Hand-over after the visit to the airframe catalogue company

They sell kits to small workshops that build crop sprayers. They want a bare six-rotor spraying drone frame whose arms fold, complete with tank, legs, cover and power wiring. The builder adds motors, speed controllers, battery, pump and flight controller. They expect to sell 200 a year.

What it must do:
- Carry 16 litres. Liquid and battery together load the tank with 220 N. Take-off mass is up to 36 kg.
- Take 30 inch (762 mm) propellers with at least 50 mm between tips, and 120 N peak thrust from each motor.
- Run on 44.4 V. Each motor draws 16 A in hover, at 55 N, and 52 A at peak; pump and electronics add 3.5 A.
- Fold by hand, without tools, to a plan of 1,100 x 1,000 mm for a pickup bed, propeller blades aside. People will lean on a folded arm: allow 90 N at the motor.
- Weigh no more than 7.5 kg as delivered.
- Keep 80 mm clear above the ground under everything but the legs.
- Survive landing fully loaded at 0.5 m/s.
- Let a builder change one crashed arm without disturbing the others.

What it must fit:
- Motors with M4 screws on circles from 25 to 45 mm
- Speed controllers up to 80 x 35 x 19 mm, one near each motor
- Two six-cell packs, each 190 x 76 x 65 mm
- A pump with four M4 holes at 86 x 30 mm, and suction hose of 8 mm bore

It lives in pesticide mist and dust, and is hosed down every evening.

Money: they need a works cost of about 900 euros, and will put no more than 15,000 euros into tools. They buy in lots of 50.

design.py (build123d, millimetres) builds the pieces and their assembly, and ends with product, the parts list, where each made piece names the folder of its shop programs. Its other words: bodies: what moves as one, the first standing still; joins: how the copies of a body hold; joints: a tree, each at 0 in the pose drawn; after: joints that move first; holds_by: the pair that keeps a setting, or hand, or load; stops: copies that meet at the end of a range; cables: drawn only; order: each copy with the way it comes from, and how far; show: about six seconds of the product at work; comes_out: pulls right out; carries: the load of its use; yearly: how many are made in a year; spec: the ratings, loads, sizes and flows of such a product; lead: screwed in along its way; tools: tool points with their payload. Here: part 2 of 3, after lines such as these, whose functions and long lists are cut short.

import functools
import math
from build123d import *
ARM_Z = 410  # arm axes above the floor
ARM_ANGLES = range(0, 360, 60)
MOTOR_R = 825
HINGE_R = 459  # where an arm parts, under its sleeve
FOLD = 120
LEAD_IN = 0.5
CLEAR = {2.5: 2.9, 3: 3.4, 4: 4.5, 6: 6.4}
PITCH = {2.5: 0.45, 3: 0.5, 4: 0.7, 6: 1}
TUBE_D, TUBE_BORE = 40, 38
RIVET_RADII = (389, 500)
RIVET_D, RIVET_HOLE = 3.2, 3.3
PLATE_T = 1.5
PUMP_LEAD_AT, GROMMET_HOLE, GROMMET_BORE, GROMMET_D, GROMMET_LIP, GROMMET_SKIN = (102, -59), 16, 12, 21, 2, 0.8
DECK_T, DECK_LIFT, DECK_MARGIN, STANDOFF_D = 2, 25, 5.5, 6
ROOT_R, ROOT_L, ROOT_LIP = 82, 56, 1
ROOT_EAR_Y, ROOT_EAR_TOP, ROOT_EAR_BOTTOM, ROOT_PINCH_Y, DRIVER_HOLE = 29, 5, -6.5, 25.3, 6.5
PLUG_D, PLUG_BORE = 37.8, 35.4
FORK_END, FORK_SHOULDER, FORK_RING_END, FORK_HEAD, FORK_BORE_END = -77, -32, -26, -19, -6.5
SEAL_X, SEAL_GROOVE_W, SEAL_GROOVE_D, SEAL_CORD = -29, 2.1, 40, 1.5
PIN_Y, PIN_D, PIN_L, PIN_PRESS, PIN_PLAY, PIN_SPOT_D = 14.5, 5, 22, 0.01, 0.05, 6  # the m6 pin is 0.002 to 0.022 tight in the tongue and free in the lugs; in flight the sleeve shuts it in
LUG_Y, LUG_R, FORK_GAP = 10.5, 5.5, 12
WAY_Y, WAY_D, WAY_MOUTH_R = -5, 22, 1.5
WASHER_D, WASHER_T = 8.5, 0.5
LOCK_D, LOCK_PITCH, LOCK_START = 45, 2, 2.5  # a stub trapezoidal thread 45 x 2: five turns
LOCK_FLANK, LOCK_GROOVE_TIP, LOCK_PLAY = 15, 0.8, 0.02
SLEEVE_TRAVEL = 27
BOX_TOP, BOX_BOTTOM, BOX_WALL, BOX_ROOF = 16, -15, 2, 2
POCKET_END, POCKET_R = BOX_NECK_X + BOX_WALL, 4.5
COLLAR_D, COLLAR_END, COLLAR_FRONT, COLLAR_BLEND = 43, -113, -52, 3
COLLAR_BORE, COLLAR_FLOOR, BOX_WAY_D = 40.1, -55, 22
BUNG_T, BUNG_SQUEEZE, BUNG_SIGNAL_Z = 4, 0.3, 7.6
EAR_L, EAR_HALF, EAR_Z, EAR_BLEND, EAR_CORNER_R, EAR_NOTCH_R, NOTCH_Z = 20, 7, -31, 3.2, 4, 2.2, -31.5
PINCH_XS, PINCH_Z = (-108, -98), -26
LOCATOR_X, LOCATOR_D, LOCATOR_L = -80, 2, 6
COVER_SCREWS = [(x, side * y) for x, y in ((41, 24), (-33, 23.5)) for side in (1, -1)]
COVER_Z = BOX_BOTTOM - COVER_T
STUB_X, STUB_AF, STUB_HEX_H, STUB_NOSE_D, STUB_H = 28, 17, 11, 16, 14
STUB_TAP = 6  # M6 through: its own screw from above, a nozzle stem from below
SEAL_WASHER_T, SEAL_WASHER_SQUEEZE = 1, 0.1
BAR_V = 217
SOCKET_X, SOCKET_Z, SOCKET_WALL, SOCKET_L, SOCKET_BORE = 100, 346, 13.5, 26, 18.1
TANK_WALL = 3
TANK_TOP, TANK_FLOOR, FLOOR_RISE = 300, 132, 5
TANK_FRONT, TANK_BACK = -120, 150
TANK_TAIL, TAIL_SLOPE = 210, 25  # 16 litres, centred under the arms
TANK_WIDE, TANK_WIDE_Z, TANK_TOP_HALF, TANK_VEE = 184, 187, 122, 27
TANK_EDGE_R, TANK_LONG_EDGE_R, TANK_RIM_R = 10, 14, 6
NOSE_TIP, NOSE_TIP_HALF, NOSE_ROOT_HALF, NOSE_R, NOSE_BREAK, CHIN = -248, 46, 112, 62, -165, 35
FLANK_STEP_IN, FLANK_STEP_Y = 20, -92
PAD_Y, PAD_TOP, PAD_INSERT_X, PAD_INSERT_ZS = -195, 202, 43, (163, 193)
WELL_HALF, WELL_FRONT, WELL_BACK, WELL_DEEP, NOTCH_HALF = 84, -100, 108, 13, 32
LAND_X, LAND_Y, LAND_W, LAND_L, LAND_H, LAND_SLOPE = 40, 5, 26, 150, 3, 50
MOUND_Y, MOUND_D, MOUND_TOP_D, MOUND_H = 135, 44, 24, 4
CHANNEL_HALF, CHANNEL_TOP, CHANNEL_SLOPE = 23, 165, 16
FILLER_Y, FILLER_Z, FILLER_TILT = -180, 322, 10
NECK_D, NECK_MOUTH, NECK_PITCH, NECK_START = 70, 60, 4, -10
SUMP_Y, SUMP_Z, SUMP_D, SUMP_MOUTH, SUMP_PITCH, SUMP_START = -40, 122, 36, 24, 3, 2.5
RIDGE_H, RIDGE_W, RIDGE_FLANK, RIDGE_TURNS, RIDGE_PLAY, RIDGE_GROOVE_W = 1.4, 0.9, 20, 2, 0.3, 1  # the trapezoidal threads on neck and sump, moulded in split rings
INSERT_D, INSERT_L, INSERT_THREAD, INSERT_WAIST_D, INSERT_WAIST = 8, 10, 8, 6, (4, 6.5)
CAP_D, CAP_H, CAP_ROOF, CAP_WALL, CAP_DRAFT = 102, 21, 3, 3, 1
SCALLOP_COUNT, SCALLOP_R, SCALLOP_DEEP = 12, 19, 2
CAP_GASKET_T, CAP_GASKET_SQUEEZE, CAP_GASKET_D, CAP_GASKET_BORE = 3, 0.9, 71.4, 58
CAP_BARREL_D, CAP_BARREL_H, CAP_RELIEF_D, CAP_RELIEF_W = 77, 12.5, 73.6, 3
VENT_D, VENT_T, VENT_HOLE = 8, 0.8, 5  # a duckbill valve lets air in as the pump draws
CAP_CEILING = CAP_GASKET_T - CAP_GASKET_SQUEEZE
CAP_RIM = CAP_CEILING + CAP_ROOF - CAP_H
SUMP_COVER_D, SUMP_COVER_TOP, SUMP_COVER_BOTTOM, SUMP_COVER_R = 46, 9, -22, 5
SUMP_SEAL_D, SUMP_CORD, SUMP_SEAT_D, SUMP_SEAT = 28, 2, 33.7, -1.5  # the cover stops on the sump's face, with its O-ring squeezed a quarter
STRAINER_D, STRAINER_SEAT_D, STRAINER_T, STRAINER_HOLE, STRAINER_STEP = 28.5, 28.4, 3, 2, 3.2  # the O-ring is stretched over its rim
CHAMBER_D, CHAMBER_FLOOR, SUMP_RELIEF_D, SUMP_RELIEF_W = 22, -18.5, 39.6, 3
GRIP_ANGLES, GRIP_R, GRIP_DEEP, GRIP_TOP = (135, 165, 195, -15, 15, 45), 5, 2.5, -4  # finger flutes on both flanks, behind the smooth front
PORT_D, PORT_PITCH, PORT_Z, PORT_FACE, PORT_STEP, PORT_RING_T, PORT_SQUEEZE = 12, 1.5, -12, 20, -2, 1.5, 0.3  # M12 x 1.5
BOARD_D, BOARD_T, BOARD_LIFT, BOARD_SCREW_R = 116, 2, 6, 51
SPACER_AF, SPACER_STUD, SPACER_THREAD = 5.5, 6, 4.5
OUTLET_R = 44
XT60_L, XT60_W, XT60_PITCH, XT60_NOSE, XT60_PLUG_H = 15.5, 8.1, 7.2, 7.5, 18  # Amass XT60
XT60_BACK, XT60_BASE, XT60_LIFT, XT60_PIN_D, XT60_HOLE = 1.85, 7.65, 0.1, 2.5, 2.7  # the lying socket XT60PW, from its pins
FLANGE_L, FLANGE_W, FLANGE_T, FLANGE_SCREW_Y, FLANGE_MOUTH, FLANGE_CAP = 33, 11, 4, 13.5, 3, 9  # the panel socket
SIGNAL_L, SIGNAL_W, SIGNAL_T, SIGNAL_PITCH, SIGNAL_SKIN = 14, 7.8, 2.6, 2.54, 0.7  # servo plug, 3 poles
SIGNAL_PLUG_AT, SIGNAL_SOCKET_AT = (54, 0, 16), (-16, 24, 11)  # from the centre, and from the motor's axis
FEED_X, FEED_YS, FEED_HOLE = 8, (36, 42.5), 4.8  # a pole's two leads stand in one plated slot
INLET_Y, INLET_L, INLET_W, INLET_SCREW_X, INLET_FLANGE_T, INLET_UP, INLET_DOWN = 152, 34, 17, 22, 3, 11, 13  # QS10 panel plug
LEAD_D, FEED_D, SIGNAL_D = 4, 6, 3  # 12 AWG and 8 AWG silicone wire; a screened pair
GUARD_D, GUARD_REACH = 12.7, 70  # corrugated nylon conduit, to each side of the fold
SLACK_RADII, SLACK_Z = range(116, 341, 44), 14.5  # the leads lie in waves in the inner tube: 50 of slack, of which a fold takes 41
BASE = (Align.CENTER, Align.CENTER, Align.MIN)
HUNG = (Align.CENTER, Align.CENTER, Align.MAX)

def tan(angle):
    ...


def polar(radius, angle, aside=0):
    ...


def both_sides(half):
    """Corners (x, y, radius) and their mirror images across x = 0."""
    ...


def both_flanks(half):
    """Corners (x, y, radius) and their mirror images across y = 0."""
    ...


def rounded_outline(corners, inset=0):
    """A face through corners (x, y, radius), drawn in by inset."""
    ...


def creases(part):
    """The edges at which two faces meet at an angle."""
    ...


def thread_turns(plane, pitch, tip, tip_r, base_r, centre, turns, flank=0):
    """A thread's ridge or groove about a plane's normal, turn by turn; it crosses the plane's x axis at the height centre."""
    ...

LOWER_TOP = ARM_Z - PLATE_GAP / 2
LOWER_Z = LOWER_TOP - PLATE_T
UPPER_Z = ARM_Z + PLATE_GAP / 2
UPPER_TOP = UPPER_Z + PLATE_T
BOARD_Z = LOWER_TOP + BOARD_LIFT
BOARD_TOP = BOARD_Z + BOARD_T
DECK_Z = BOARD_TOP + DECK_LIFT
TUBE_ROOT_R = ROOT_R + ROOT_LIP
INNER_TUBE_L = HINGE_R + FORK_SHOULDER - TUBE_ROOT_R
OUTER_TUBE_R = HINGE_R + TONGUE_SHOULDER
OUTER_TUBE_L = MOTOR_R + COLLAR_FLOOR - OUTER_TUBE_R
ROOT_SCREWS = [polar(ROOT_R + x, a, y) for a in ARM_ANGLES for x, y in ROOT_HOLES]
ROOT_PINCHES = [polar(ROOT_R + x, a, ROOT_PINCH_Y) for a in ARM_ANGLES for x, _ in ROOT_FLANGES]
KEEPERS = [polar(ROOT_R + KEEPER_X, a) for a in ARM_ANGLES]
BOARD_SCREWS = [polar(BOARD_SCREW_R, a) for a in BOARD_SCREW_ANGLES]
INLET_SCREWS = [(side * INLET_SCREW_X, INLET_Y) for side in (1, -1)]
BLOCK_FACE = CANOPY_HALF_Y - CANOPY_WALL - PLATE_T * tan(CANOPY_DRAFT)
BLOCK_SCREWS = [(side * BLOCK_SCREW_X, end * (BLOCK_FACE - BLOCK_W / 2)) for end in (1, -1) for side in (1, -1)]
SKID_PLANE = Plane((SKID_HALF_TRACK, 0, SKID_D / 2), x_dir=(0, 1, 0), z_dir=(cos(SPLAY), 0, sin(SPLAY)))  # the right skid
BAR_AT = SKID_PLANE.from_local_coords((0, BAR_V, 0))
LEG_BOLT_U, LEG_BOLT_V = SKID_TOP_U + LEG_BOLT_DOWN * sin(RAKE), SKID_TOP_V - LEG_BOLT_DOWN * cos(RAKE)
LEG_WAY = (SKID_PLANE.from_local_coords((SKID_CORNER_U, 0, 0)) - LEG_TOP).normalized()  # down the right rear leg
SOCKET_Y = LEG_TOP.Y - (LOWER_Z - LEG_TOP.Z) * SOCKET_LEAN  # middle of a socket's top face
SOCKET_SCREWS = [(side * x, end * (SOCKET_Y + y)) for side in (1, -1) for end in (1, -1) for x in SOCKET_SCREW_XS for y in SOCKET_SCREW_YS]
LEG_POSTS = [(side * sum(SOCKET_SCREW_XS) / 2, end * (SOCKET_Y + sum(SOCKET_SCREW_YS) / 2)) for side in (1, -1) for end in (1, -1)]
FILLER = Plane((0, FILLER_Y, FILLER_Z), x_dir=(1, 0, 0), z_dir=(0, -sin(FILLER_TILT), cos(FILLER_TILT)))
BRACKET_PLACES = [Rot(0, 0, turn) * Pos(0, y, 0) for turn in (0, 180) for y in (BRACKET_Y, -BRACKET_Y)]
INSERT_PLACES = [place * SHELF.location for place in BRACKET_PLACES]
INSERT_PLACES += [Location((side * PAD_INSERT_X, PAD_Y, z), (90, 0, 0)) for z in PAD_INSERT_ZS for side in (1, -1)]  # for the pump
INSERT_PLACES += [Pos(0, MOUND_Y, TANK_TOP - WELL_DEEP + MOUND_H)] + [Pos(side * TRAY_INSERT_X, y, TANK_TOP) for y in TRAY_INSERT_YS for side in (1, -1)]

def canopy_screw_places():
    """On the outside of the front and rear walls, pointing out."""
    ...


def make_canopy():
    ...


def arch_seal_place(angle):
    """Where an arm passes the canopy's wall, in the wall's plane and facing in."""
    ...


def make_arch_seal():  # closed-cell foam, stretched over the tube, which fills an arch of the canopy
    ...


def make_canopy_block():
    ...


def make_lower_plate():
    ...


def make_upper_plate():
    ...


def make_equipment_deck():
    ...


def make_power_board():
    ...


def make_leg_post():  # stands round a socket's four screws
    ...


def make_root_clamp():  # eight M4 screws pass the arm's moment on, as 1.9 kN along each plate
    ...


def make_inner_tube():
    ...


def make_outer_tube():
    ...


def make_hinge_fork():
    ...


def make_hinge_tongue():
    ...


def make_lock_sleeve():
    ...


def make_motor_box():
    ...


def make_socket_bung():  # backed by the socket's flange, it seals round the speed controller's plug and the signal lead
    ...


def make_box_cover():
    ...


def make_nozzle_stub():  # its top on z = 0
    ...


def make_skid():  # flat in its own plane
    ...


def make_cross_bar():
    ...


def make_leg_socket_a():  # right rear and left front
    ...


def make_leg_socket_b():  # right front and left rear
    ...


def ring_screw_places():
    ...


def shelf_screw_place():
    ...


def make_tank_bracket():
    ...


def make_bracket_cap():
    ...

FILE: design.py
# ---- Tank

@functools.cache
def tank_form(inset=0):
    """The tank's outside, or with an inset the room in it."""
    lean = (TANK_WIDE - TANK_TOP_HALF) / (TANK_TOP - TANK_WIDE_Z)
    fore, aft, high, low = NOSE_TIP - 30, TANK_TAIL + 30, TANK_TOP + 50, TANK_FLOOR - 40
    flat_from, flat_to = SUMP_Y - SUMP_D, SUMP_Y + SUMP_D
    with BuildPart(mode=Mode.PRIVATE) as hull:
        with BuildSketch(Plane.XZ):  # sloping sides and vee belly
            add(rounded_outline(both_sides([(10, TANK_WIDE_Z - (TANK_WIDE - 10) * tan(TANK_VEE), 0), (TANK_WIDE, TANK_WIDE_Z, TANK_LONG_EDGE_R), (TANK_WIDE - (high - TANK_WIDE_Z) * lean, high, 0)]), inset))
        extrude(amount=300, both=True)
        with BuildSketch(Plane.YZ):  # top, and a floor that drains to the sump
            add(rounded_outline([(fore, TANK_FLOOR + (flat_from - fore) * tan(FLOOR_RISE), 0), (flat_from, TANK_FLOOR, 100), (flat_to, TANK_FLOOR, 100), (aft, TANK_FLOOR + (aft - flat_to) * tan(FLOOR_RISE), 0),
                                 (aft, TANK_TOP, 0), (NOSE_BREAK, TANK_TOP, 60), (fore, TANK_TOP - (NOSE_BREAK - fore) * tan(FILLER_TILT), 0)], inset))
        extrude(amount=300, both=True, mode=Mode.INTERSECT)
        fillet(creases(hull.part).filter_by(lambda e: fore + 10 < e.center().Y < aft - 10), TANK_LONG_EDGE_R - inset)
    with BuildPart(mode=Mode.PRIVATE) as tank:
        with BuildSketch(Plane.XY.offset(low)):  # nose and shoulders
            add(rounded_outline(both_sides([(NOSE_TIP_HALF, NOSE_TIP, NOSE_R), (NOSE_ROOT_HALF, TANK_FRONT, 20), (TANK_WIDE + 30, TANK_FRONT, 0), (TANK_WIDE + 30, aft, 0)]), inset))
        extrude(amount=high - low)
        with BuildSketch(Plane.YZ):  # pump pad, chin and tail
            add(rounded_outline([(PAD_Y, low - 10, 0), (TANK_TAIL, low - 10, 0), (TANK_TAIL, TANK_TOP - (TANK_TAIL - TANK_BACK) * tan(TAIL_SLOPE), 30), (TANK_BACK - 100 / tan(TAIL_SLOPE), TANK_TOP + 100, 0),
                                 (PAD_Y - (TANK_TOP + 100 - PAD_TOP) * tan(CHIN), TANK_TOP + 100, 0), (PAD_Y, PAD_TOP, 10)], inset))
        extrude(amount=300, both=True, mode=Mode.INTERSECT)
        fillet(creases(tank.part).filter_by(lambda e: e.center().Y < NOSE_BREAK and low + 10 < e.center().Z < high - 10), TANK_LONG_EDGE_R - inset)
        add(hull.part, mode=Mode.INTERSECT)
        fillet(creases(tank.part), TANK_EDGE_R - inset)
        with BuildPart(mode=Mode.SUBTRACT) as well:  # battery well, open aft
            with BuildSketch(Plane.XY.offset(TANK_TOP - WELL_DEEP - inset)):
                add(rounded_outline(both_sides([(WELL_HALF, WELL_FRONT, 18), (WELL_HALF, WELL_BACK, 18), (NOTCH_HALF, WELL_BACK, 20), (NOTCH_HALF, TANK_TAIL, 0)]), -inset * tan(35)))
            extrude(amount=WELL_DEEP + 8, taper=-20)
            fillet(well.edges().group_by(Axis.Z)[0].filter_by(lambda e: e.center().Y < TANK_TAIL - 20), 4 + inset)
        with BuildPart(mode=Mode.SUBTRACT):  # channel for the suction hose
            with BuildSketch(Plane((0, PAD_Y, CHANNEL_TOP), x_dir=(1, 0, 0), z_dir=(0, -1, tan(CHANNEL_SLOPE)))):
                add(rounded_outline(both_sides([(CHANNEL_HALF + 10, -50, 0), (CHANNEL_HALF, 0, TANK_RIM_R)]), -inset))
            extrude(amount=125, both=True)
        for side in (1, -1):  # the flanks step out behind the shoulders
            flank = Plane((side * TANK_WIDE, 0, TANK_WIDE_Z), x_dir=(side, 0, lean), z_dir=(-lean, 0, side))
            with BuildPart(mode=Mode.SUBTRACT):
                with BuildSketch(flank):
                    add(rounded_outline([(-FLANK_STEP_IN - 8, fore, 0), (-FLANK_STEP_IN, FLANK_STEP_Y, TANK_RIM_R), (2 * FLANK_STEP_IN, FLANK_STEP_Y + 20, 0), (2 * FLANK_STEP_IN, fore, 0)], -inset))
                extrude(amount=200, both=True)
        fillet(creases(tank.part), TANK_RIM_R - inset)
        with BuildSketch(FILLER.offset(-inset)):
            Circle(NECK_D / 2 - inset)
        extrude(amount=-40)
        with Locations((0, SUMP_Y, SUMP_Z + inset)):
            Cylinder(SUMP_D / 2 - inset, 20, align=BASE)
        if inset:
            fillet(creases(tank.part).filter_by(lambda e: TANK_FLOOR < e.center().Z < FILLER_Z - 15), inset)
        with Locations((0, MOUND_Y, TANK_TOP - WELL_DEEP - inset)):
            Cone(MOUND_D / 2 - inset / 5, MOUND_TOP_D / 2 - inset / 5, MOUND_H, align=BASE)
        with BuildSketch(Plane.XY.offset(TANK_TOP - WELL_DEEP - inset)):  # two lands in the well
            with Locations((LAND_X, LAND_Y), (-LAND_X, LAND_Y)):
                RectangleRounded(LAND_W - inset / 2, LAND_L - inset / 2, LAND_W / 3)
        extrude(amount=LAND_H, taper=LAND_SLOPE)
        if not inset:
            fillet(tank.edges(Select.LAST).group_by(Axis.Z)[-1], TANK_RIM_R)
    return tank.part


def insert_form():
    """A tank insert's outside: the wall forms in its waist."""
    r, waist, (top, bottom) = INSERT_D / 2, INSERT_WAIST_D / 2, INSERT_WAIST
    with BuildPart(mode=Mode.PRIVATE) as form:
        with BuildSketch(Plane.XZ):
            Polygon((0, 0), (0, -INSERT_L), (r, -INSERT_L), (r, -bottom), (waist, -bottom), (waist, -top), (r, -top), (r, 0), align=None)
        revolve(axis=Axis.Z)
    return form.part


def tank_outside():
    """The form with the threads on its neck and its sump, less the room of the inserts that are bolted into the mould."""
    with BuildPart(mode=Mode.PRIVATE) as tank:
        add(tank_form())
        for plane, d, pitch, start in ((FILLER, NECK_D, NECK_PITCH, NECK_START), (Plane((0, SUMP_Y, SUMP_Z)), SUMP_D, SUMP_PITCH, SUMP_START)):
            for ridge in thread_turns(plane, pitch, RIDGE_W, d / 2 + RIDGE_H, d / 2, start, range(RIDGE_TURNS), RIDGE_FLANK):
                add(ridge)
        with Locations(*INSERT_PLACES):
            add(insert_form(), mode=Mode.SUBTRACT)
    return tank.part


def tank_room():
    """The room for the liquid: the wall runs on unbroken over each insert."""
    with BuildPart(mode=Mode.PRIVATE) as boss:
        Cylinder(INSERT_D / 2 + TANK_WALL, INSERT_L + TANK_WALL, align=HUNG)
        fillet(boss.edges().group_by(Axis.Z)[0], TANK_WALL)
    with BuildPart(mode=Mode.PRIVATE) as room:
        add(tank_form(TANK_WALL))
        with Locations(*INSERT_PLACES):
            add(boss.part, mode=Mode.SUBTRACT)
    return room.part


def make_tank():
    with BuildPart() as tank:
        add(tank_outside())
        add(tank_room(), mode=Mode.SUBTRACT)
        with Locations(FILLER):
            Hole(NECK_MOUTH / 2, 2 * TANK_WALL)
        with Locations((0, SUMP_Y, SUMP_Z)):
            Hole(SUMP_MOUTH / 2, 2 * TANK_WALL)
    return tank.part


def cap_plan(inset=0):
    with BuildSketch(mode=Mode.PRIVATE) as plan:
        Circle(CAP_D / 2 - inset)
        with PolarLocations(CAP_D / 2 - SCALLOP_DEEP + SCALLOP_R, SCALLOP_COUNT, start_angle=180 / SCALLOP_COUNT):
            Circle(SCALLOP_R + inset, mode=Mode.SUBTRACT)
        fillet(plan.vertices(), 6 - inset)
    return plan.sketch


def cap_form():
    with BuildPart(mode=Mode.PRIVATE) as form:
        with BuildSketch(Plane.XY.offset(CAP_RIM)):
            add(cap_plan())
        extrude(amount=CAP_H, taper=CAP_DRAFT)
        fillet(form.edges().group_by(Axis.Z)[-1], 1.2)
        with Locations((0, 0, CAP_RIM + CAP_H)):  # the vent lies flush
            Cylinder(VENT_D / 2 + 0.2, VENT_T, align=HUNG, mode=Mode.SUBTRACT)
    return form.part


def cap_moulding():
    """The cap as it leaves the mould, with stock in its barrel for the thread."""
    bore, barrel, barrel_tip, lean = NECK_D / 2, CAP_BARREL_D / 2, CAP_CEILING - CAP_BARREL_H, 0.15
    with BuildPart(mode=Mode.PRIVATE) as cap:
        add(cap_form())
        with BuildSketch(Plane.XY.offset(CAP_RIM)):
            add(cap_plan(CAP_WALL))
        extrude(amount=CAP_H - CAP_ROOF, taper=CAP_DRAFT, mode=Mode.SUBTRACT)
        with BuildSketch(Plane.XZ):  # the barrel
            Polygon((bore - lean, CAP_CEILING), (bore, barrel_tip), (barrel - lean, barrel_tip), (barrel, CAP_CEILING), align=None)
        revolve(axis=Axis.Z)
        fillet(cap.edges().filter_by(lambda e: abs((e @ 0.5).Z - CAP_CEILING) < 0.01 and math.hypot((e @ 0.5).X, (e @ 0.5).Y) > bore + 1), 0.8)
        Hole(VENT_HOLE / 2)
    return cap.part


GROOVE_SHIFT = (RIDGE_GROOVE_W - RIDGE_W) / 2 + RIDGE_PLAY * tan(RIDGE_FLANK) - LOCK_PLAY  # a tight cap bears on one flank of its ridge
CAP_GROOVE, SUMP_GROOVE = NECK_START + GROOVE_SHIFT, SUMP_START - GROOVE_SHIFT


def make_filler_cap():  # its thread is turned, not moulded
    bore, relief, barrel_tip = NECK_D / 2 + RIDGE_PLAY, CAP_RELIEF_D / 2, CAP_CEILING - CAP_BARREL_H
    with BuildPart() as cap:
        add(cap_moulding())
        with BuildSketch(Plane.XZ):
            Polygon((bore - 1, CAP_CEILING), (bore, CAP_CEILING), (bore, 0), (relief, 0), (relief, -CAP_RELIEF_W), (bore, -CAP_RELIEF_W),
                    (bore, barrel_tip + relief - bore), (relief, barrel_tip), (bore - 1, barrel_tip), align=None)
        revolve(axis=Axis.Z, mode=Mode.SUBTRACT)
        for groove in thread_turns(Plane.XY, NECK_PITCH, RIDGE_GROOVE_W, bore + RIDGE_H, bore, CAP_GROOVE, (-0.95, 0.05, 1.05), RIDGE_FLANK):
            add(groove, mode=Mode.SUBTRACT)
    return cap.part


def ring(outside, inside, thick):
    with BuildPart(mode=Mode.PRIVATE) as part:
        Cylinder(outside / 2, thick, align=BASE)
        Hole(inside / 2)
    return part.part


def make_cap_gasket():  # closed-cell foam, pushed into the cap's barrel
    return ring(CAP_GASKET_D, CAP_GASKET_BORE, CAP_GASKET_T)


def make_sump_cover():
    rim, bore, relief = SUMP_COVER_D / 2, SUMP_D / 2 + RIDGE_PLAY, SUMP_RELIEF_D / 2
    with BuildPart() as cover:
        with BuildSketch(Plane.XZ):
            add(rounded_outline([(0, SUMP_COVER_BOTTOM, 0), (rim, SUMP_COVER_BOTTOM, SUMP_COVER_R), (rim, SUMP_COVER_TOP - LEAD_IN, 0), (rim - LEAD_IN, SUMP_COVER_TOP, 0), (relief, SUMP_COVER_TOP, 0),
                                 (bore, SUMP_COVER_TOP + bore - relief, 0), (bore, SUMP_RELIEF_W, 0), (relief, SUMP_RELIEF_W, 0), (relief, 0, 0), (SUMP_SEAT_D / 2, 0, 0), (SUMP_SEAT_D / 2, SUMP_SEAT, 0),
                                 (STRAINER_SEAT_D / 2, SUMP_SEAT, 0), (STRAINER_SEAT_D / 2, -STRAINER_T, 0), (CHAMBER_D / 2, -STRAINER_T, 0), (CHAMBER_D / 2, CHAMBER_FLOOR, 0), (0, CHAMBER_FLOOR, 0)]))
        revolve(axis=Axis.Z)
        for groove in thread_turns(Plane.XY, SUMP_PITCH, RIDGE_GROOVE_W, bore + RIDGE_H, bore, SUMP_GROOVE, (-0.25, 0.75, 1.75), RIDGE_FLANK):
            add(groove, mode=Mode.SUBTRACT)
        with Locations((0, PORT_FACE, PORT_STEP)):  # the flat for the barb's seal stops short of the thread's wall
            Box(SUMP_COVER_D, SUMP_COVER_D, SUMP_COVER_D, align=(Align.CENTER, Align.MIN, Align.MAX), mode=Mode.SUBTRACT)
        with Locations(Location((0, PORT_FACE, PORT_Z), (-90, 0, 0))):  # the outlet faces aft
            Cylinder(PORT_D / 2, PORT_FACE, align=HUNG, mode=Mode.SUBTRACT)
        with Locations(*[(*polar(rim - GRIP_DEEP + GRIP_R, angle), GRIP_TOP) for angle in GRIP_ANGLES]):
            Cylinder(GRIP_R, SUMP_COVER_D, align=HUNG, mode=Mode.SUBTRACT)
    return cover.part


# ---- Bought parts

def make_cap_screw(d, length):  # ISO 4762
    head, key = {3: (5.5, 2.5), 4: (7, 3)}[d]
    with BuildPart() as screw:
        Cylinder(head / 2, d, align=BASE)
        Cylinder(d / 2, length, align=HUNG)
        chamfer(screw.edges().group_by(Axis.Z)[0] + screw.edges().group_by(Axis.Z)[-1], d / 10)
        with BuildSketch(Plane.XY.offset(d)):
            RegularPolygon(key / 2, 6, major_radius=False)
        extrude(amount=-0.55 * d, mode=Mode.SUBTRACT)
    return screw.part


def make_button_screw(d, length):  # ISO 7380
    head, high, key = {2.5: (4.7, 1.4, 1.5), 3: (5.7, 1.65, 2), 4: (7.6, 2.2, 2.5), 6: (10.5, 3.3, 4)}[d]
    with BuildPart() as screw:
        with BuildSketch(Plane.XZ):
            with BuildLine():
                Polyline((0.6 * key, high), (0, high), (0, -length), (0.4 * d, -length), (d / 2, d / 10 - length), (d / 2, 0), (head / 2, 0), (head / 2, 0.15 * high))
                RadiusArc((head / 2, 0.15 * high), (0.6 * key, high), -0.6 * head)
            make_face()
        revolve(axis=Axis.Z)
        with BuildSketch(Plane.XY.offset(high)):
            RegularPolygon(key / 2, 6, major_radius=False)
        extrude(amount=-0.65 * high, mode=Mode.SUBTRACT)
    return screw.part


def make_lock_nut():  # ISO 10511, M3
    with BuildPart() as nut:
        with BuildSketch():
            RegularPolygon(5.5 / 2, 6, major_radius=False)
        extrude(amount=2.4)
        Cylinder(5.2 / 2, 4, align=BASE)
        Hole(3 / 2)
    return nut.part


def make_board_spacer():  # its stud from z = 0 down
    undercut = 1.5 * PITCH[3]
    with BuildPart() as spacer:
        Cylinder(0.59 * SPACER_AF, BOARD_LIFT, align=BASE)
        chamfer(spacer.edges().filter_by(GeomType.CIRCLE), 0.08 * SPACER_AF)
        with BuildSketch():
            RegularPolygon(SPACER_AF / 2, 6, major_radius=False, rotation=30)
        extrude(amount=BOARD_LIFT, mode=Mode.INTERSECT)
        with Locations((0, 0, BOARD_LIFT)):
            Cylinder(3 / 2, SPACER_THREAD, align=HUNG, mode=Mode.SUBTRACT)
        Cylinder(3 / 2 - 0.65 * PITCH[3], undercut, align=HUNG)
        with Locations((0, 0, -undercut)):
            Cylinder(3 / 2, SPACER_STUD - undercut, align=HUNG)
        chamfer(spacer.edges().group_by(Axis.Z)[0], 0.6 * PITCH[3])
    return spacer.part


def make_hinge_pin():  # ISO 8734
    with BuildPart() as pin:
        Cylinder(PIN_D / 2, PIN_L)
        chamfer(pin.edges().filter_by(GeomType.CIRCLE), LEAD_IN)
    return pin.part


def make_spring_pin():  # ISO 8752, as fitted
    wall, slot = 0.4, 0.24
    with BuildPart() as pin:
        Cylinder(LOCATOR_D / 2, LOCATOR_L, align=HUNG)
        chamfer(pin.edges().filter_by(GeomType.CIRCLE), wall / 2)
        Hole(LOCATOR_D / 2 - wall)
        Box(slot, LOCATOR_D, LOCATOR_L, align=(Align.CENTER, Align.MAX, Align.MAX), mode=Mode.SUBTRACT)
    return pin.part


def make_rivet():  # as set
    grip = (TUBE_D - PLUG_BORE) / 2 + 0.1
    with BuildPart() as rivet:
        with BuildSketch(Plane.XZ):
            with BuildLine():
                Polyline((1, 1.3), (1, 0.4), (0, 0.4), (0, -grip - 4), (1.7, -grip - 4), (2.3, -grip - 1.2), (2, -grip - 0.1), (RIVET_D / 2, -grip), (RIVET_D / 2, 0), (3.35, 0), (3.35, 0.45))
                RadiusArc((3.35, 0.45), (1, 1.3), -6)
            make_face()
        revolve(axis=Axis.Z)
    return rivet.part


def make_o_ring(inside, cord):
    with BuildPart() as seal:
        Torus((inside + cord) / 2, cord / 2)
    return seal.part


def make_grommet():  # its panel from z = 0 down; its skin is pierced for the pump's lead
    with BuildPart() as grommet:
        with Locations((0, 0, GROMMET_LIP / 2), (0, 0, -PLATE_T - GROMMET_LIP / 2)):
            Cylinder(GROMMET_D / 2, GROMMET_LIP)
        fillet(grommet.edges(), 0.4 * GROMMET_LIP)
        Cylinder(GROMMET_HOLE / 2, PLATE_T, align=HUNG)
        with Locations((0, 0, GROMMET_LIP - GROMMET_SKIN)):
            Cylinder(GROMMET_BORE / 2, PLATE_T + 2 * GROMMET_LIP - GROMMET_SKIN, align=HUNG, mode=Mode.SUBTRACT)
        fillet(grommet.edges().filter_by(GeomType.CIRCLE).filter_by(lambda e: abs(e.radius - GROMMET_BORE / 2) < 0.01).sort_by(Axis.Z)[0], 0.2 * GROMMET_LIP)
    return grommet.part


def make_insert():  # its knurls are drawn plain
    with BuildPart() as insert:
        add(insert_form())
        Hole(4 / 2, INSERT_THREAD)
    return insert.part


def make_strainer():
    with BuildPart() as strainer:
        with BuildSketch():
            Circle(STRAINER_D / 2)
            for row in range(4):
                with PolarLocations(row * STRAINER_STEP, max(6 * row, 1)):
                    Circle(STRAINER_HOLE / 2, mode=Mode.SUBTRACT)
        extrude(amount=STRAINER_T)
    return strainer.part


def make_vent_valve():  # its barb catches under z = 0
    neck, barb, bill, tip = VENT_HOLE / 2, VENT_HOLE / 2 + 0.6, 2.2, -8
    with BuildPart() as valve:
        with BuildSketch(Plane.XZ):
            Polygon((0, CAP_ROOF), (VENT_D / 2, CAP_ROOF), (VENT_D / 2, CAP_ROOF - VENT_T), (neck, CAP_ROOF - VENT_T), (neck, 0), (barb, 0), (bill, -2), (bill, tip), (0, tip), align=None)
        revolve(axis=Axis.Z)
        with BuildSketch(Plane.XZ):  # the lips
            Polygon((bill, -3), (0.4, tip), (bill, tip), align=None)
            mirror(about=Plane.YZ)
        extrude(amount=barb, both=True, mode=Mode.SUBTRACT)
        with Locations((0, 0, CAP_ROOF)):
            Hole(3 / 2, 2 * CAP_ROOF)
    return valve.part


def make_hose_barb():
    with BuildPart() as barb:
        with BuildSketch():
            RegularPolygon(17 / 2, 6, major_radius=False)
        extrude(amount=6)
        Cylinder(PORT_D / 2, 10, align=HUNG)
        Cylinder(8 / 2, 10.4, align=BASE)
        with Locations(*[(0, 0, 10.4 + k * 4.4) for k in range(4)]):
            Cone(9 / 2, 7.8 / 2, 4.4, align=BASE)
        Hole(6 / 2)
    return barb.part


def xt60_outline(inset=0):
    """Keyed by two cut corners at its minus end."""
    x, y, cut = XT60_W / 2, XT60_L / 2, 2.6
    return rounded_outline(both_sides([(x - cut, -y, 0), (x, cut - y, 0), (x, y, 0)]), inset)


def xt60_nose():
    with BuildPart(mode=Mode.PRIVATE) as nose:
        with BuildSketch():
            add(xt60_outline(0.8))
        extrude(amount=XT60_NOSE)
        with Locations(*[(0, side * XT60_PITCH / 2) for side in (1, -1)]):
            Hole(3.5 / 2)
    return nose.part


def make_board_socket():  # its shoulder on z = 0; the board lies toward +x
    with BuildPart() as socket:
        with BuildSketch():
            Rectangle(XT60_W + 2 * XT60_LIFT, XT60_L)
        extrude(amount=-XT60_BASE - XT60_BACK)
        add(xt60_nose())
        with Locations(*[Location((XT60_W / 2, side * XT60_PITCH / 2, -XT60_BASE), (0, 90, 0)) for side in (1, -1)]):
            Cylinder(XT60_PIN_D / 2, BOARD_T + 1.5, align=BASE)
    return socket.part


def make_motor_socket():  # its flange's face on z = 0
    with BuildPart() as socket:
        with BuildSketch():
            SlotOverall(FLANGE_L, FLANGE_W, rotation=90)
        extrude(amount=-FLANGE_T)
        with BuildSketch():
            add(xt60_outline())
        extrude(amount=-FLANGE_T - FLANGE_CAP)
        with BuildSketch():
            add(xt60_outline(-0.15))
        extrude(amount=-FLANGE_MOUTH, mode=Mode.SUBTRACT)
        with Locations((0, 0, -FLANGE_MOUTH)):
            add(xt60_nose())
        with Locations((0, FLANGE_SCREW_Y), (0, -FLANGE_SCREW_Y)):
            Hole(CLEAR[2.5] / 2)
    return socket.part


def make_signal_plug(shroud=False):  # its lead leaves at z = 0; two cut corners key it, in the shroud of its socket
    x, y, cut = SIGNAL_T / 2, SIGNAL_W / 2, 0.6
    outline = both_flanks([(x, y - cut, 0), (x - cut, y, 0), (-x, y, 0)])
    with BuildPart() as plug:
        with BuildSketch():
            add(rounded_outline(outline, -SIGNAL_SKIN * shroud))
        extrude(amount=SIGNAL_L)
        with BuildSketch(Plane.XY.offset(SIGNAL_L)):
            if shroud:
                add(rounded_outline(outline))
            with GridLocations(0, SIGNAL_PITCH, 1, 3):
                Rectangle(0.7, 0.7, mode=Mode.SUBTRACT if shroud else Mode.ADD)
        extrude(amount=-SIGNAL_L / 2, mode=Mode.SUBTRACT)
    return plug.part


def make_xt60_plug():  # its mouth on z = 0
    with BuildPart() as plug:
        with BuildSketch():
            add(xt60_outline())
        extrude(amount=XT60_PLUG_H)
        with BuildSketch():
            add(xt60_outline(0.8))
        extrude(amount=XT60_NOSE, mode=Mode.SUBTRACT)
        with Locations(*[(0, side * XT60_PITCH / 2, XT60_NOSE) for side in (1, -1)]):
            Cylinder(3.5 / 2, XT60_NOSE - 1, align=HUNG)
    return plug.part


def make_battery_plug():  # its flange on z = 0, its mouth down
    with BuildPart() as plug:
        with BuildSketch():
            RectangleRounded(2 * INLET_SCREW_X + 8, INLET_W + 4, 3)
        extrude(amount=INLET_FLANGE_T)
        with BuildSketch(Plane.XY.offset(-INLET_DOWN)):
            RectangleRounded(INLET_L, INLET_W, 3)
        extrude(amount=INLET_DOWN + INLET_UP)
        with BuildSketch(Plane.XY.offset(-INLET_DOWN)):
            add(rounded_outline(both_flanks([(INLET_L / 2 - 1.5, INLET_W / 2 - 1.5, 2), (4 - INLET_L / 2, INLET_W / 2 - 1.5, 0), (1.5 - INLET_L / 2, INLET_W / 2 - 4, 0)])))
            with Locations((FEED_X, 0), (-FEED_X, 0)):
                Circle(10 / 2, mode=Mode.SUBTRACT)
        extrude(amount=INLET_DOWN - 1, mode=Mode.SUBTRACT)
        with Locations((INLET_SCREW_X, 0), (-INLET_SCREW_X, 0)):
            Hole(CLEAR[3] / 2)
    return plug.part


# ---- Places of the copies

FLIP = Rot(180, 0, 0)
ARMS = [Pos(0, 0, ARM_Z) * Rot(0, 0, angle) for angle in ARM_ANGLES]
HINGES = [arm * Pos(HINGE_R, 0, 0) for arm in ARMS]
BOXES = [arm * Pos(MOTOR_R, 0, 0) for arm in ARMS]
ROOTS = [arm * Pos(ROOT_R, 0, 0) for arm in ARMS]
OUTLETS = [arm * Location((OUTLET_R + XT60_BASE, 0, BOARD_TOP + XT60_LIFT + XT60_W / 2 - ARM_Z), (0, 90, 0)) for arm in ARMS]
MOTOR_SOCKETS = [place * Location((COLLAR_FLOOR, 0, 0), (0, 90, 0)) for place in BOXES]
SIDES = [Rot(0, 0, 0), Rot(0, 0, 180)]
SKIDS = [side * SKID_PLANE.location for side in SIDES]
BRACKETS = [place * Pos(BAR_AT) for place in BRACKET_PLACES]
SUMP = Pos(0, SUMP_Y, SUMP_Z)
PORT = SUMP * Location((0, PORT_FACE, PORT_Z), (-90, 0, 0))
CANOPY = Pos(0, 0, LOWER_Z)

if __name__ == "__main__":
    clamp, inner_tube, outer_tube, fork, tongue, sleeve = make_root_clamp(), make_inner_tube(), make_outer_tube(), make_hinge_fork(), make_hinge_tongue(), make_lock_sleeve()

    box, bung, cover, stub, block, post = make_motor_box(), make_socket_bung(), make_box_cover(), make_nozzle_stub(), make_canopy_block(), make_leg_post()
    skid, bar, socket_a, socket_b, bracket, bracket_cap = make_skid(), make_cross_bar(), make_leg_socket_a(), make_leg_socket_b(), make_tank_bracket(), make_bracket_cap()
    rivet, o_ring, insert, hinge_pin, locator = make_rivet(), make_o_ring(SEAL_GROOVE_D, SEAL_CORD), make_insert(), make_hinge_pin(), make_spring_pin()
    washer, standoff, board_spacer, arch_seal = ring(WASHER_D, PIN_D + 0.1, WASHER_T), ring(STANDOFF_D, 3, DECK_LIFT), make_board_spacer(), make_arch_seal()
    m3x10, m3x12, m3x55, tank_screw = make_cap_screw(3, 10), make_cap_screw(3, 12), make_cap_screw(3, 55), make_cap_screw(4, 12)
    m3x5, m3x6, m3x8, root_screw, leg_bolt, stub_screw = (make_button_screw(d, length) for d, length in ((3, 5), (3, 6), (3, 8), (4, 8), (4, 30), (STUB_TAP, 8)))
    canopy_screw, flange_screw, lock_nut, seal_washer = make_button_screw(2.5, 8), make_button_screw(2.5, 10), make_lock_nut(), ring(5, 2.5, SEAL_WASHER_T)
    outlet, arm_plug, motor_socket, signal_plug, signal_socket = make_board_socket(), make_xt60_plug(), make_motor_socket(), make_signal_plug(), make_signal_plug(shroud=True)
    assembly = Compound(children=[
        Pos(0, 0, LOWER_Z) * make_lower_plate(),  # Lower plate-1
        Pos(0, 0, UPPER_Z) * make_upper_plate(),  # Upper plate-1
        Pos(0, 0, DECK_Z) * make_equipment_deck(),  # Equipment deck-1
        Pos(0, 0, BOARD_Z) * make_power_board(),  # Power board-1
        CANOPY * make_canopy(),  # Canopy-1
        *[arch_seal_place(angle) * arch_seal for angle in ARM_ANGLES],  # Arch seal
        *[side * Pos(0, BLOCK_FACE, LOWER_TOP) * block for side in SIDES],  # Canopy block
        *[Pos(x, y, LOWER_TOP) * post for x, y in LEG_POSTS],  # Leg post
        *[place * clamp for place in ROOTS],  # Root clamp
        *[arm * Pos(TUBE_ROOT_R, 0, 0) * inner_tube for arm in ARMS],  # Inner tube
        *[hinge * fork for hinge in HINGES],  # Hinge fork
        *[hinge * tongue for hinge in HINGES],  # Hinge tongue
        *[hinge * sleeve for hinge in HINGES],  # Lock sleeve
        *[arm * Pos(OUTER_TUBE_R, 0, 0) * outer_tube for arm in ARMS],  # Outer tube
        *[place * box for place in BOXES],  # Motor box
        *[place * bung for place in MOTOR_SOCKETS],  # Socket bung
        *[place * Pos(0, 0, COVER_Z) * cover for place in BOXES],  # Box cover
        *[place * Pos(STUB_X, 0, COVER_Z) * stub for place in BOXES],  # Nozzle stub
        *[place * skid for place in SKIDS],  # Skid
        *[place * Pos(0, BAR_V, 0) * bar for place in SKIDS],  # Cross bar
        *[side * Pos(0, SOCKET_Y, LOWER_Z) * socket_a for side in SIDES],  # Leg socket A
        *[side * Pos(0, -SOCKET_Y, LOWER_Z) * socket_b for side in SIDES],  # Leg socket B
        *[place * bracket for place in BRACKETS],  # Tank bracket
        *[place * bracket_cap for place in BRACKETS],  # Bracket cap
        Pos(0, 0, 0) * make_tank(),  # Tank-1
        FILLER.location * make_filler_cap(),  # Filler cap-1
        FILLER.location * Pos(0, 0, -CAP_GASKET_SQUEEZE / 2) * make_cap_gasket(),  # Cap gasket-1
        FILLER.location * Pos(0, 0, CAP_CEILING) * make_vent_valve(),  # Vent valve-1
        SUMP * make_sump_cover(),  # Sump cover-1
        SUMP * Pos(0, 0, -STRAINER_T) * make_strainer(),  # Strainer-1
        SUMP * Pos(0, 0, SUMP_SEAT / 2) * make_o_ring(SUMP_SEAL_D, SUMP_CORD),  # Sump seal-1
        PORT * Pos(0, 0, -PORT_SQUEEZE / 2) * ring(16, PORT_D, PORT_RING_T),  # Barb seal-1
        PORT * Pos(0, 0, PORT_RING_T - PORT_SQUEEZE) * make_hose_barb(),  # Hose barb-1
        *[place * insert for place in INSERT_PLACES],  # Tank insert
        *[place * shelf_screw_place() * tank_screw for place in BRACKETS],  # Tank screw
        *[place * seat * m3x12 for place in BRACKETS for seat in ring_screw_places()],  # Bracket screw
        *[place * Pos(end * LEG_BOLT_U, LEG_BOLT_V, SOCKET_WALL) * leg_bolt for place in SKIDS for end in (1, -1)],  # Leg bolt
        *[Pos(x, y, UPPER_TOP) * m3x55 for x, y in SOCKET_SCREWS],  # Socket screw
        *[hinge * Pos(0, PIN_Y, 0) * hinge_pin for hinge in HINGES],  # Hinge pin
        *[hinge * half * Pos(0, y, FORK_GAP / 2 - WASHER_T) * washer for hinge in HINGES for half, y in ((Rot(0, 0, 0), PIN_Y), (FLIP, -PIN_Y))],  # Hinge washer
        *[hinge * Location((SEAL_X, 0, 0), (0, 90, 0)) * o_ring for hinge in HINGES],  # Sleeve seal
        *[arm * half * Pos(r, 0, TUBE_D / 2) * rivet for arm in ARMS for r in RIVET_RADII for half in (Rot(0, 0, 0), FLIP)],  # Rivet
        *[place * Location((x, EAR_HALF, PINCH_Z), (-90, 0, 0)) * m3x12 for place in BOXES for x in PINCH_XS],  # Pinch screw
        *[place * Rot(turn, 0, 0) * Pos(LOCATOR_X, 0, COLLAR_D / 2) * locator for place in BOXES for turn in (-90, 90)],  # Locating pin
        *[place * Pos(x, y, COVER_Z) * FLIP * m3x6 for place in BOXES for x, y in COVER_SCREWS],  # Cover screw
        *[place * Pos(STUB_X, 0, BOX_BOTTOM) * stub_screw for place in BOXES],  # Stub screw
        *[place * root_screw for place in [Pos(x, y, LOWER_Z) * FLIP for x, y in ROOT_SCREWS] + [Pos(x, y, UPPER_TOP) for x, y in ROOT_SCREWS]],  # Root screw
        *[Pos(x, y, ARM_Z + ROOT_EAR_TOP) * m3x12 for x, y in ROOT_PINCHES],  # Clamp bolt
        *[Pos(x, y, UPPER_TOP) * m3x6 for x, y in KEEPERS],  # Keeper screw
        *[Pos(x, y, LOWER_Z) * FLIP * lock_nut for x, y in INLET_SCREWS],  # Lock nut
        *[Pos(x, y, LOWER_Z) * FLIP * m3x8 for x, y in BLOCK_SCREWS],  # Floor screw
        Pos(*PUMP_LEAD_AT, LOWER_TOP) * make_grommet(),  # Grommet-1
        *[Pos(x, y, BOARD_Z) * FLIP * board_spacer for x, y in BOARD_SCREWS],  # Board spacer
        *[Pos(x, y, LOWER_Z) * FLIP * m3x5 for x, y in BOARD_SCREWS],  # Board screw
        *[Pos(x, y, BOARD_TOP) * standoff for x, y in BOARD_SCREWS],  # Standoff
        *[Pos(x, y, DECK_Z + DECK_T) * m3x8 for x, y in BOARD_SCREWS],  # Deck screw
        *[CANOPY * place * Pos(0, 0, -SEAL_WASHER_SQUEEZE / 2) * seal_washer for place in canopy_screw_places()],  # Canopy washer
        *[CANOPY * place * Pos(0, 0, SEAL_WASHER_T - SEAL_WASHER_SQUEEZE) * canopy_screw for place in canopy_screw_places()],  # Canopy screw
        Pos(0, INLET_Y, LOWER_TOP) * make_battery_plug(),  # Battery plug-1
        *[Pos(x, y, LOWER_TOP + INLET_FLANGE_T) * m3x10 for x, y in INLET_SCREWS],  # Inlet screw
        *[place * outlet for place in OUTLETS],  # Board socket
        *[place * arm_plug for place in OUTLETS],  # Arm plug
        *[place * motor_socket for place in MOTOR_SOCKETS],  # Motor socket
        *[place * Pos(0, side * FLANGE_SCREW_Y, -FLANGE_T) * FLIP * flange_screw for place in MOTOR_SOCKETS for side in (1, -1)],  # Flange screw
        *[arm * Location(SIGNAL_PLUG_AT, (0, -90, 0)) * signal_plug for arm in ARMS],  # Signal plug
        *[place * Location(SIGNAL_SOCKET_AT, (0, 90, 0)) * signal_socket for place in BOXES],  # Signal socket
    ])


# ---- The product

def copies(name, *numbers):
    return [f"{name}-{n}" for n in numbers]


def of_arm(name, k, each=1):
    return copies(name, *range(k * each + 1, (k + 1) * each + 1))


def all_of(name, count):
    return copies(name, *range(1, count + 1))


def point(place, *at):
    return [round(v, 3) for v in (place * Pos(*at)).position]


def way(place, *along):
    return [round(v, 6) for v in (place * Pos(*along)).position - place.position]


def put(names, place, along, travel):
    return {"put": names, "from": way(place, *along), "travel": travel}


def thread(male, d, pitch, start, end):
    return {"male": male, "d": d, "pitch": pitch, "from": start, "to": end}


def made(name, material, finish):
    return {name: {"folder": name.lower().replace(" ", "_"), "material": material, "finish": finish}}


def bought(name, what, material, finish, grams, *threads, **flags):
    return {name: {"bought": what, "material": material, "finish": finish, "grams": grams, **({"threads": list(threads)} if threads else {}), **flags}}


def fastener(name, size, finish="stainless steel"):
    """A2 stainless, bright or blackened. A screw that has no lock nut is bought with a nylon locking patch."""
    return {name: {"bought": size, "material": STAINLESS, "finish": finish}}


HERE, UP, DOWN, OUT, IN = Pos(0, 0, 0), (0, 0, 1), (0, 0, -1), (1, 0, 0), (-1, 0, 0)
ARM_NUMBERS = range(len(ARMS))
ALLOY, STAINLESS = "aluminium 6061-T6", "stainless steel 304"
ANODISED, POWDER, CARBON, BLACKENED = "#2a2a2d anodised", "#2a2a2d paint", "#303032 plastic", "blackened steel"
LAMINATE = "phenolic laminate"
TUBE = f"roll-wrapped carbon fibre tube {TUBE_D} x {TUBE_BORE}, 3K twill over lengthwise and hoop plies in epoxy, E 90 GPa, 600 MPa, ground, cut to"
SLEEVE_TURN = -360 * SLEEVE_TRAVEL / LOCK_PITCH
CAP_TURN = 360 * -NECK_START / NECK_PITCH


def arm_steps(k):
    """Each tube is bonded, wiped and cured before the sleeve comes near it; the inner rivets then keep the sleeve on."""
    arm, rivets, locators = ARMS[k], of_arm("Rivet", k, 4), of_arm("Locating pin", k, 2)
    return [{"group": f"cover {k + 1}", "steps": [{"put": of_arm("Box cover", k)}, put(of_arm("Nozzle stub", k), arm, DOWN, 15), put(of_arm("Stub screw", k), arm, UP, 15)]},
            {"group": f"box {k + 1}", "steps": [{"put": of_arm("Motor box", k)}, put(of_arm("Socket bung", k), arm, IN, 70), put(of_arm("Motor socket", k), arm, IN, 70), put(of_arm("Flange screw", k, 2), arm, IN, 70),
                                                put(of_arm("Signal socket", k), arm, DOWN, 35)]},
            {"group": f"outer {k + 1}", "steps": [{"put": of_arm("Hinge tongue", k)}, put(of_arm("Outer tube", k), arm, OUT, 50), put(rivets[2:3], arm, UP, 15), put(rivets[3:], arm, DOWN, 15)]},
            {"group": f"arm {k + 1}", "steps": [
                {"put": of_arm("Hinge fork", k)}, put(of_arm("Inner tube", k), arm, IN, 55), put(of_arm("Sleeve seal", k), arm, IN, INNER_TUBE_L + 10), put([f"@outer {k + 1}"], arm, OUT, 20),
                put(of_arm("Hinge washer", k, 2), arm, (0, 1, 0), 20), put(of_arm("Hinge pin", k), arm, UP, 40),
                {"put": of_arm("Lock sleeve", k), "path": [way(arm, -SLEEVE_TRAVEL, 0, 0), way(arm, -INNER_TUBE_L - SLEEVE_TRAVEL, 0, 0)], "lead": LOCK_PITCH, "at": point(HINGES[k], 0, 0, 0)},
                put(rivets[:1], arm, UP, 15), put(rivets[1:2], arm, DOWN, 15), put(of_arm("Arch seal", k), arm, IN, 120), put([f"@box {k + 1}"], arm, OUT, 65),
                put(locators[:1], arm, (0, 1, 0), 12), put(locators[1:], arm, (0, -1, 0), 12), put(of_arm("Pinch screw", k, 2), arm, (0, 1, 0), 30),
                put([f"@cover {k + 1}"], arm, DOWN, 30), put(of_arm("Cover screw", k, 4), arm, DOWN, 15)]}]


def skid_steps(k):
    skid, side = SKIDS[k], SIDES[k]
    return {"group": f"skid {k + 1}", "steps": [
        {"put": of_arm("Skid", k)}, {"put": of_arm("Cross bar", k), "path": [way(skid, 0, -40, 0), way(skid, 0, 0, 30)]},
        put(of_arm("Leg socket A", k), side, -LEG_WAY, 45), put(of_arm("Leg socket B", k), side, (-LEG_WAY.X, LEG_WAY.Y, -LEG_WAY.Z), 45), put(of_arm("Leg bolt", k, 2), skid, UP, 40),
        put(of_arm("Tank bracket", k, 2), side, IN, 25), put(of_arm("Bracket cap", k, 2), side, OUT, 25), put(of_arm("Bracket screw", k, 4), side, OUT, 25)]}


def cable(d, finish, place, stops):
    return {"d": d, "finish": finish, "through": [[body, point(place, *at), way(place, *along)] for body, at, along in stops]}


def arm_run(k, y, in_guard):
    """From the root clamp to the outer end of the conduit, at y beside the tubes' axis, and at in_guard (y, z) from the conduit's."""
    outer, across = f"outer arm {k + 1}", (WAY_Y + in_guard[0], in_guard[1])
    return [*[("frame", (r, y, SLACK_Z * (-1) ** (n + 1)), OUT) for n, r in enumerate(SLACK_RADII)],
            *[(body, (HINGE_R + x, *across), OUT) for body, x in (("frame", -GUARD_REACH), ("frame", FORK_BORE_END), (outer, -FORK_BORE_END), (outer, GUARD_REACH))]]


def arm_lead(k, side):
    """From the plug on the board, through tubes and hinge, to the socket in the motor box."""
    outer, y, low = f"outer arm {k + 1}", side * XT60_PITCH / 2, BOARD_TOP + XT60_LIFT + XT60_W / 2 - ARM_Z
    stops = [("frame", (OUTLET_R + XT60_BASE + XT60_PLUG_H, y, low), OUT), *arm_run(k, y, (-LEAD_D / 4, side * 0.52 * LEAD_D)),
             (outer, (MOTOR_R + COLLAR_END, y, 0), OUT), (outer, (MOTOR_R + COLLAR_FLOOR - FLANGE_T - FLANGE_CAP, y, 0), OUT)]
    return cable(LEAD_D, "red rubber" if side > 0 else "black rubber", ARMS[k], stops)


def signal_lead(k):
    """From a plug beside the flight controller's deck, along the power leads and through the bung, to a socket under the motor box's roof."""
    outer, (x, y, z) = f"outer arm {k + 1}", SIGNAL_SOCKET_AT
    stops = [("frame", Vector(SIGNAL_PLUG_AT) - (SIGNAL_L / 2, 0, 0), OUT), ("frame", SIGNAL_PLUG_AT, OUT), ("frame", (ROOT_R, 0, SLACK_Z / 2), OUT), *arm_run(k, 0, (SIGNAL_D, 0)),
             *[(outer, (MOTOR_R + along, 0, BUNG_SIGNAL_Z), OUT) for along in (COLLAR_END, POCKET_END)], (outer, (MOTOR_R + (POCKET_END + x) / 2, y / 2, z), (1, 1.5, 0)), (outer, (MOTOR_R + x, y, z), OUT)]
    return cable(SIGNAL_D, "grey plastic", ARMS[k], stops)


def lead_guard(k):
    """Taped on the three leads at both ends, and too stiff to loop: it pushes them back into the tubes as the arm opens."""
    outer = f"outer arm {k + 1}"
    return cable(GUARD_D, "black plastic", HINGES[k], [(body, (x, WAY_Y, 0), OUT) for body, x in (("frame", -GUARD_REACH), ("frame", FORK_BORE_END), (outer, -FORK_BORE_END), (outer, GUARD_REACH))])


def feed_lead(side, upper):
    """One of a pole's two leads; the upper one spans the lower."""
    x, start, end, bend = side * FEED_X, FEED_YS[not upper], INLET_Y + (upper - 0.5) * 1.05 * FEED_D, (3.2 + 1.05 * upper) * FEED_D
    top = LOWER_TOP + INLET_UP
    stops = [((x, start, BOARD_TOP), UP), ((x, start + bend, top + bend), (0, 1, 0)), ((x, end - bend, top + bend), (0, 1, 0)), ((x, end, top), DOWN)]
    return cable(FEED_D, "red rubber" if side > 0 else "black rubber", HERE, [("frame", at, along) for at, along in stops])


def every(joint, value):
    return {f"{joint} {k + 1}": value for k in ARM_NUMBERS}


product = {
    "name": "Six-arm folding frame for a 16 litre spraying drone",
    "yearly": 200,
    "pieces": {
        **made("Lower plate", ALLOY, ANODISED), **made("Upper plate", ALLOY, ANODISED),
        **made("Equipment deck", LAMINATE, CARBON),
        **made("Power board", "FR4", "green"),
        **made("Canopy", "ABS", "#3a3a3d plastic"), **made("Arch seal", "foam", "black rubber"), **made("Canopy block", ALLOY, ANODISED), **made("Leg post", ALLOY, ANODISED),
        **made("Root clamp", ALLOY, ANODISED),
        # Stock tube from a tube mill; its few holes are drilled in the bonding jig
        **bought("Inner tube", f"{TUBE} {INNER_TUBE_L}", "carbon fibre", CARBON, 65), **bought("Outer tube", f"{TUBE} {OUTER_TUBE_L}", "carbon fibre", CARBON, 57),
        **made("Hinge fork", ALLOY, ANODISED), **made("Hinge tongue", ALLOY, ANODISED),
        **made("Lock sleeve", ALLOY, ANODISED),
        **made("Motor box", ALLOY, ANODISED), **made("Socket bung", "rubber EPDM", "black rubber"), **made("Box cover", "aluminium 5052-H32", ANODISED), **made("Nozzle stub", ALLOY, ANODISED),
        **made("Skid", ALLOY, POWDER), **made("Cross bar", ALLOY, POWDER),  # bent and welded in T4, then aged to T6 as one
        **made("Leg socket A", ALLOY, ANODISED), **made("Leg socket B", ALLOY, ANODISED),
        **made("Tank bracket", ALLOY, ANODISED), **made("Bracket cap", ALLOY, ANODISED),
        **made("Tank", "HDPE", "#f1f0ea plastic"), **made("Filler cap", "PP", "#26262a plastic"),
        **made("Cap gasket", "foam", "black rubber"), **made("Sump cover", "PP", "#f1f0ea plastic"),
        **bought("Vent valve", "snap-in duckbill valve for a 5 mm hole, FKM, opens at 10 mbar", "rubber FKM", "black rubber", 0.2),
        **bought("Strainer", "perforated strainer disc 28.5 x 3, PP", "PP", "white plastic", 1.4),
        "Sump seal": {"bought": "ORING 28x2", "material": "rubber FKM", "finish": "black rubber"},
        **bought("Barb seal", "flat sealing ring 12 x 16 x 1.5, FKM", "rubber FKM", "black rubber", 0.25),
        **bought("Hose barb", "hose barb fitting M12x1.5, hose 8 mm, straight, PP", "PP", "white plastic", 2.7, thread(True, PORT_D, PORT_PITCH, [0, 0, -1], [0, 0, -10])),
        **bought("Tank insert", "closed-end knurled mould-in insert M4, 8 x 10, with a waist", "brass", "brass", 2.7, thread(False, 4, PITCH[4], [0, 0, 0], [0, 0, -INSERT_THREAD])),
        **fastener("Tank screw", "ISO4762 M4x12"), **fastener("Bracket screw", "ISO4762 M3x12", BLACKENED), **fastener("Leg bolt", "ISO7380 M4x30", BLACKENED), **fastener("Socket screw", "ISO4762 M3x55"),
        **bought("Hinge pin", "hardened dowel pin ISO 8734 5 m6 x 22, stainless C1", "stainless steel 420", "stainless steel", 3.3),
        **bought("Locating pin", "slotted spring pin ISO 8752 2 x 6, stainless", "stainless spring steel 301", "stainless steel", 0.09),  # its hole is drilled through collar and tube as one, with the motor face level, not in two jigs
        **bought("Hinge washer", "acetal thrust washer 5.1 x 8.5 x 0.5", "acetal (POM)", "white plastic", 0.03),
        "Sleeve seal": {"bought": "ORING 40x1.5", "finish": "black rubber"},
        **bought("Rivet", "blind rivet 3.2 x 6, dome, aluminium, grip 1.5 to 3.5", "aluminium AlMg3.5", "black paint", 0.34, set=True),
        **fastener("Pinch screw", "ISO4762 M3x12", BLACKENED), **fastener("Cover screw", "ISO7380 M3x6", BLACKENED), **fastener("Stub screw", "ISO7380 M6x8"), **fastener("Flange screw", "ISO7380 M2.5x10"),
        **fastener("Root screw", "ISO7380 M4x8"), **fastener("Clamp bolt", "ISO4762 M3x12"), **fastener("Keeper screw", "ISO7380 M3x6"), **fastener("Lock nut", "ISO10511 M3"), **fastener("Floor screw", "ISO7380 M3x8"),
        **bought("Standoff", "aluminium round spacer M3 x 25, threaded, outside 6", "aluminium", "red paint", 1.51, thread(False, 3, PITCH[3], [0, 0, 0], [0, 0, DECK_LIFT])), **fastener("Deck screw", "ISO7380 M3x8"),
        **bought("Board spacer", "male-female hexagon standoff M3 x 6 + 6, 5.5 across flats, brass", "brass", "brass", 1.41,
                 thread(True, 3, PITCH[3], [0, 0, -1.5 * PITCH[3]], [0, 0, -SPACER_STUD]), thread(False, 3, PITCH[3], [0, 0, BOARD_LIFT], [0, 0, BOARD_LIFT - SPACER_THREAD])), **fastener("Board screw", "ISO7380 M3x5"),
        **bought("Canopy washer", "rubber sealing washer 2.5 x 5 x 1, EPDM", "rubber EPDM", "black rubber", 0.02),
        **fastener("Canopy screw", "ISO7380 M2.5x8"), **fastener("Inlet screw", "ISO4762 M3x10"),
        **bought("Grommet", "rubber grommet, blind, for a 16 mm hole, 16 x 12, 1.5 mm panel", "rubber", "black rubber", 1.5),
        **bought("Battery plug", "QS10 anti-spark panel plug, 2 poles, 180 A, 400 A peak", "PA6", "black plastic", 38),
        **bought("Board socket", "XT60PW lying socket for boards, 2 poles, 30 A, 60 A peak", "PA6", "yellow plastic", 4),
        **bought("Arm plug", "XT60 plug with cap, 2 poles, 30 A, 60 A peak", "PA6", "yellow plastic", 4),
        **bought("Motor socket", "XT60 panel socket with flange and cap, 2 poles, 30 A, 60 A peak", "PA6", "yellow plastic", 5),
        **bought("Signal plug", "keyed servo plug, 3 poles, pitch 2.54", "PA6", "black plastic", 0.4), **bought("Signal socket", "keyed servo socket with shroud, 3 poles, pitch 2.54", "PA6", "black plastic", 0.7),
    },
    "bodies": {
        "frame": ["Lower plate-1"],
        **{f"sleeve {k + 1}": of_arm("Lock sleeve", k) for k in ARM_NUMBERS},
        **{f"outer arm {k + 1}": [copy for name, each in (("Hinge tongue", 1), ("Outer tube", 1), ("Motor box", 1), ("Socket bung", 1), ("Box cover", 1), ("Nozzle stub", 1), ("Stub screw", 1), ("Motor socket", 1),
                                                          ("Flange screw", 2), ("Signal socket", 1), ("Hinge pin", 1), ("Pinch screw", 2), ("Locating pin", 2), ("Cover screw", 4))
                                  for copy in of_arm(name, k, each)] + of_arm("Rivet", k, 4)[2:] for k in ARM_NUMBERS},
        "cap": ["Filler cap-1", "Cap gasket-1", "Vent valve-1"],
    },
    "joins": [
        *[[f"{plug}-{k + 1}", f"{tube}-{k + 1}", "glue"] for k in ARM_NUMBERS for plug, tube in (("Hinge fork", "Inner tube"), ("Hinge tongue", "Outer tube"))],  # epoxy, which also keeps carbon and aluminium apart
        *[[f"Hinge pin-{k + 1}", f"Hinge tongue-{k + 1}", "press"] for k in ARM_NUMBERS],
        *[[pin, f"Motor box-{k + 1}", "press"] for k in ARM_NUMBERS for pin in of_arm("Locating pin", k, 2)],
        *[[f"{collar}-{k + 1}", f"{tube}-{k + 1}", "clamp"] for k in ARM_NUMBERS for collar, tube in (("Motor box", "Outer tube"), ("Root clamp", "Inner tube"))],
        *[[f"Leg socket {hand}-{k}", f"Skid-{k}", "clamp"] for hand in "AB" for k in (1, 2)],
        *[[f"Cross bar-{k}", f"Skid-{k}", "weld"] for k in (1, 2)],  # TIG, all round
        *[[f"{half}-{n + 1}", f"Cross bar-{n // 2 + 1}", "clamp"] for n in range(len(BRACKETS)) for half in ("Tank bracket", "Bracket cap")],
        *[[rivet, f"{plug}-{k + 1}", "stake"] for k in ARM_NUMBERS for rivet, plug in zip(of_arm("Rivet", k, 4), ["Hinge fork"] * 2 + ["Hinge tongue"] * 2)],
        *[[f"Arch seal-{k + 1}", f"Inner tube-{k + 1}", "press"] for k in ARM_NUMBERS],
        *[[f"Board socket-{k + 1}", "Power board-1", "solder"] for k in ARM_NUMBERS],
        *[[f"Arm plug-{k + 1}", f"Board socket-{k + 1}", "press"] for k in ARM_NUMBERS],  # plugged in, and held by its sprung contacts
        *[[f"Socket bung-{k + 1}", f"Motor box-{k + 1}", "press"] for k in ARM_NUMBERS],
        ["Strainer-1", "Sump cover-1", "press"], ["Sump seal-1", "Strainer-1", "press"],  # both stay in the cover when it comes off; in use the tank shuts them in
        ["Cap gasket-1", "Filler cap-1", "press"],
        ["Vent valve-1", "Filler cap-1", "snap"],
    ],
    "joints": [
        # A sleeve leaves its thread after five turns, and slides the rest of its way
        *[{"name": f"lock {k + 1}", "type": "screw", "on": "frame", "moves": f"sleeve {k + 1}", "at": point(HINGES[k], 0, 0, 0), "axis": way(ARMS[k], *OUT), "pitch": LOCK_PITCH, "range": [SLEEVE_TURN, 0], "comes_out": True} for k in ARM_NUMBERS],
        # A folded arm swings free, and is strapped for the road
        *[{"name": f"fold {k + 1}", "type": "hinge", "on": "frame", "moves": f"outer arm {k + 1}", "at": point(HINGES[k], 0, PIN_Y, 0), "axis": list(UP), "range": [0, FOLD], "holds_by": "hand", "after": {f"lock {k + 1}": SLEEVE_TURN}} for k in ARM_NUMBERS],
        {"name": "filler", "type": "screw", "on": "frame", "moves": "cap", "at": point(FILLER.location, 0, 0, 0), "axis": way(FILLER.location, *UP), "pitch": NECK_PITCH, "range": [0, CAP_TURN], "comes_out": True},
    ],
    "stops": [{"joint": f"fold {k + 1}", "at": at, "between": [f"Hinge tongue-{k + 1}", f"Hinge fork-{k + 1}"]} for k in ARM_NUMBERS for at in (0, FOLD)],
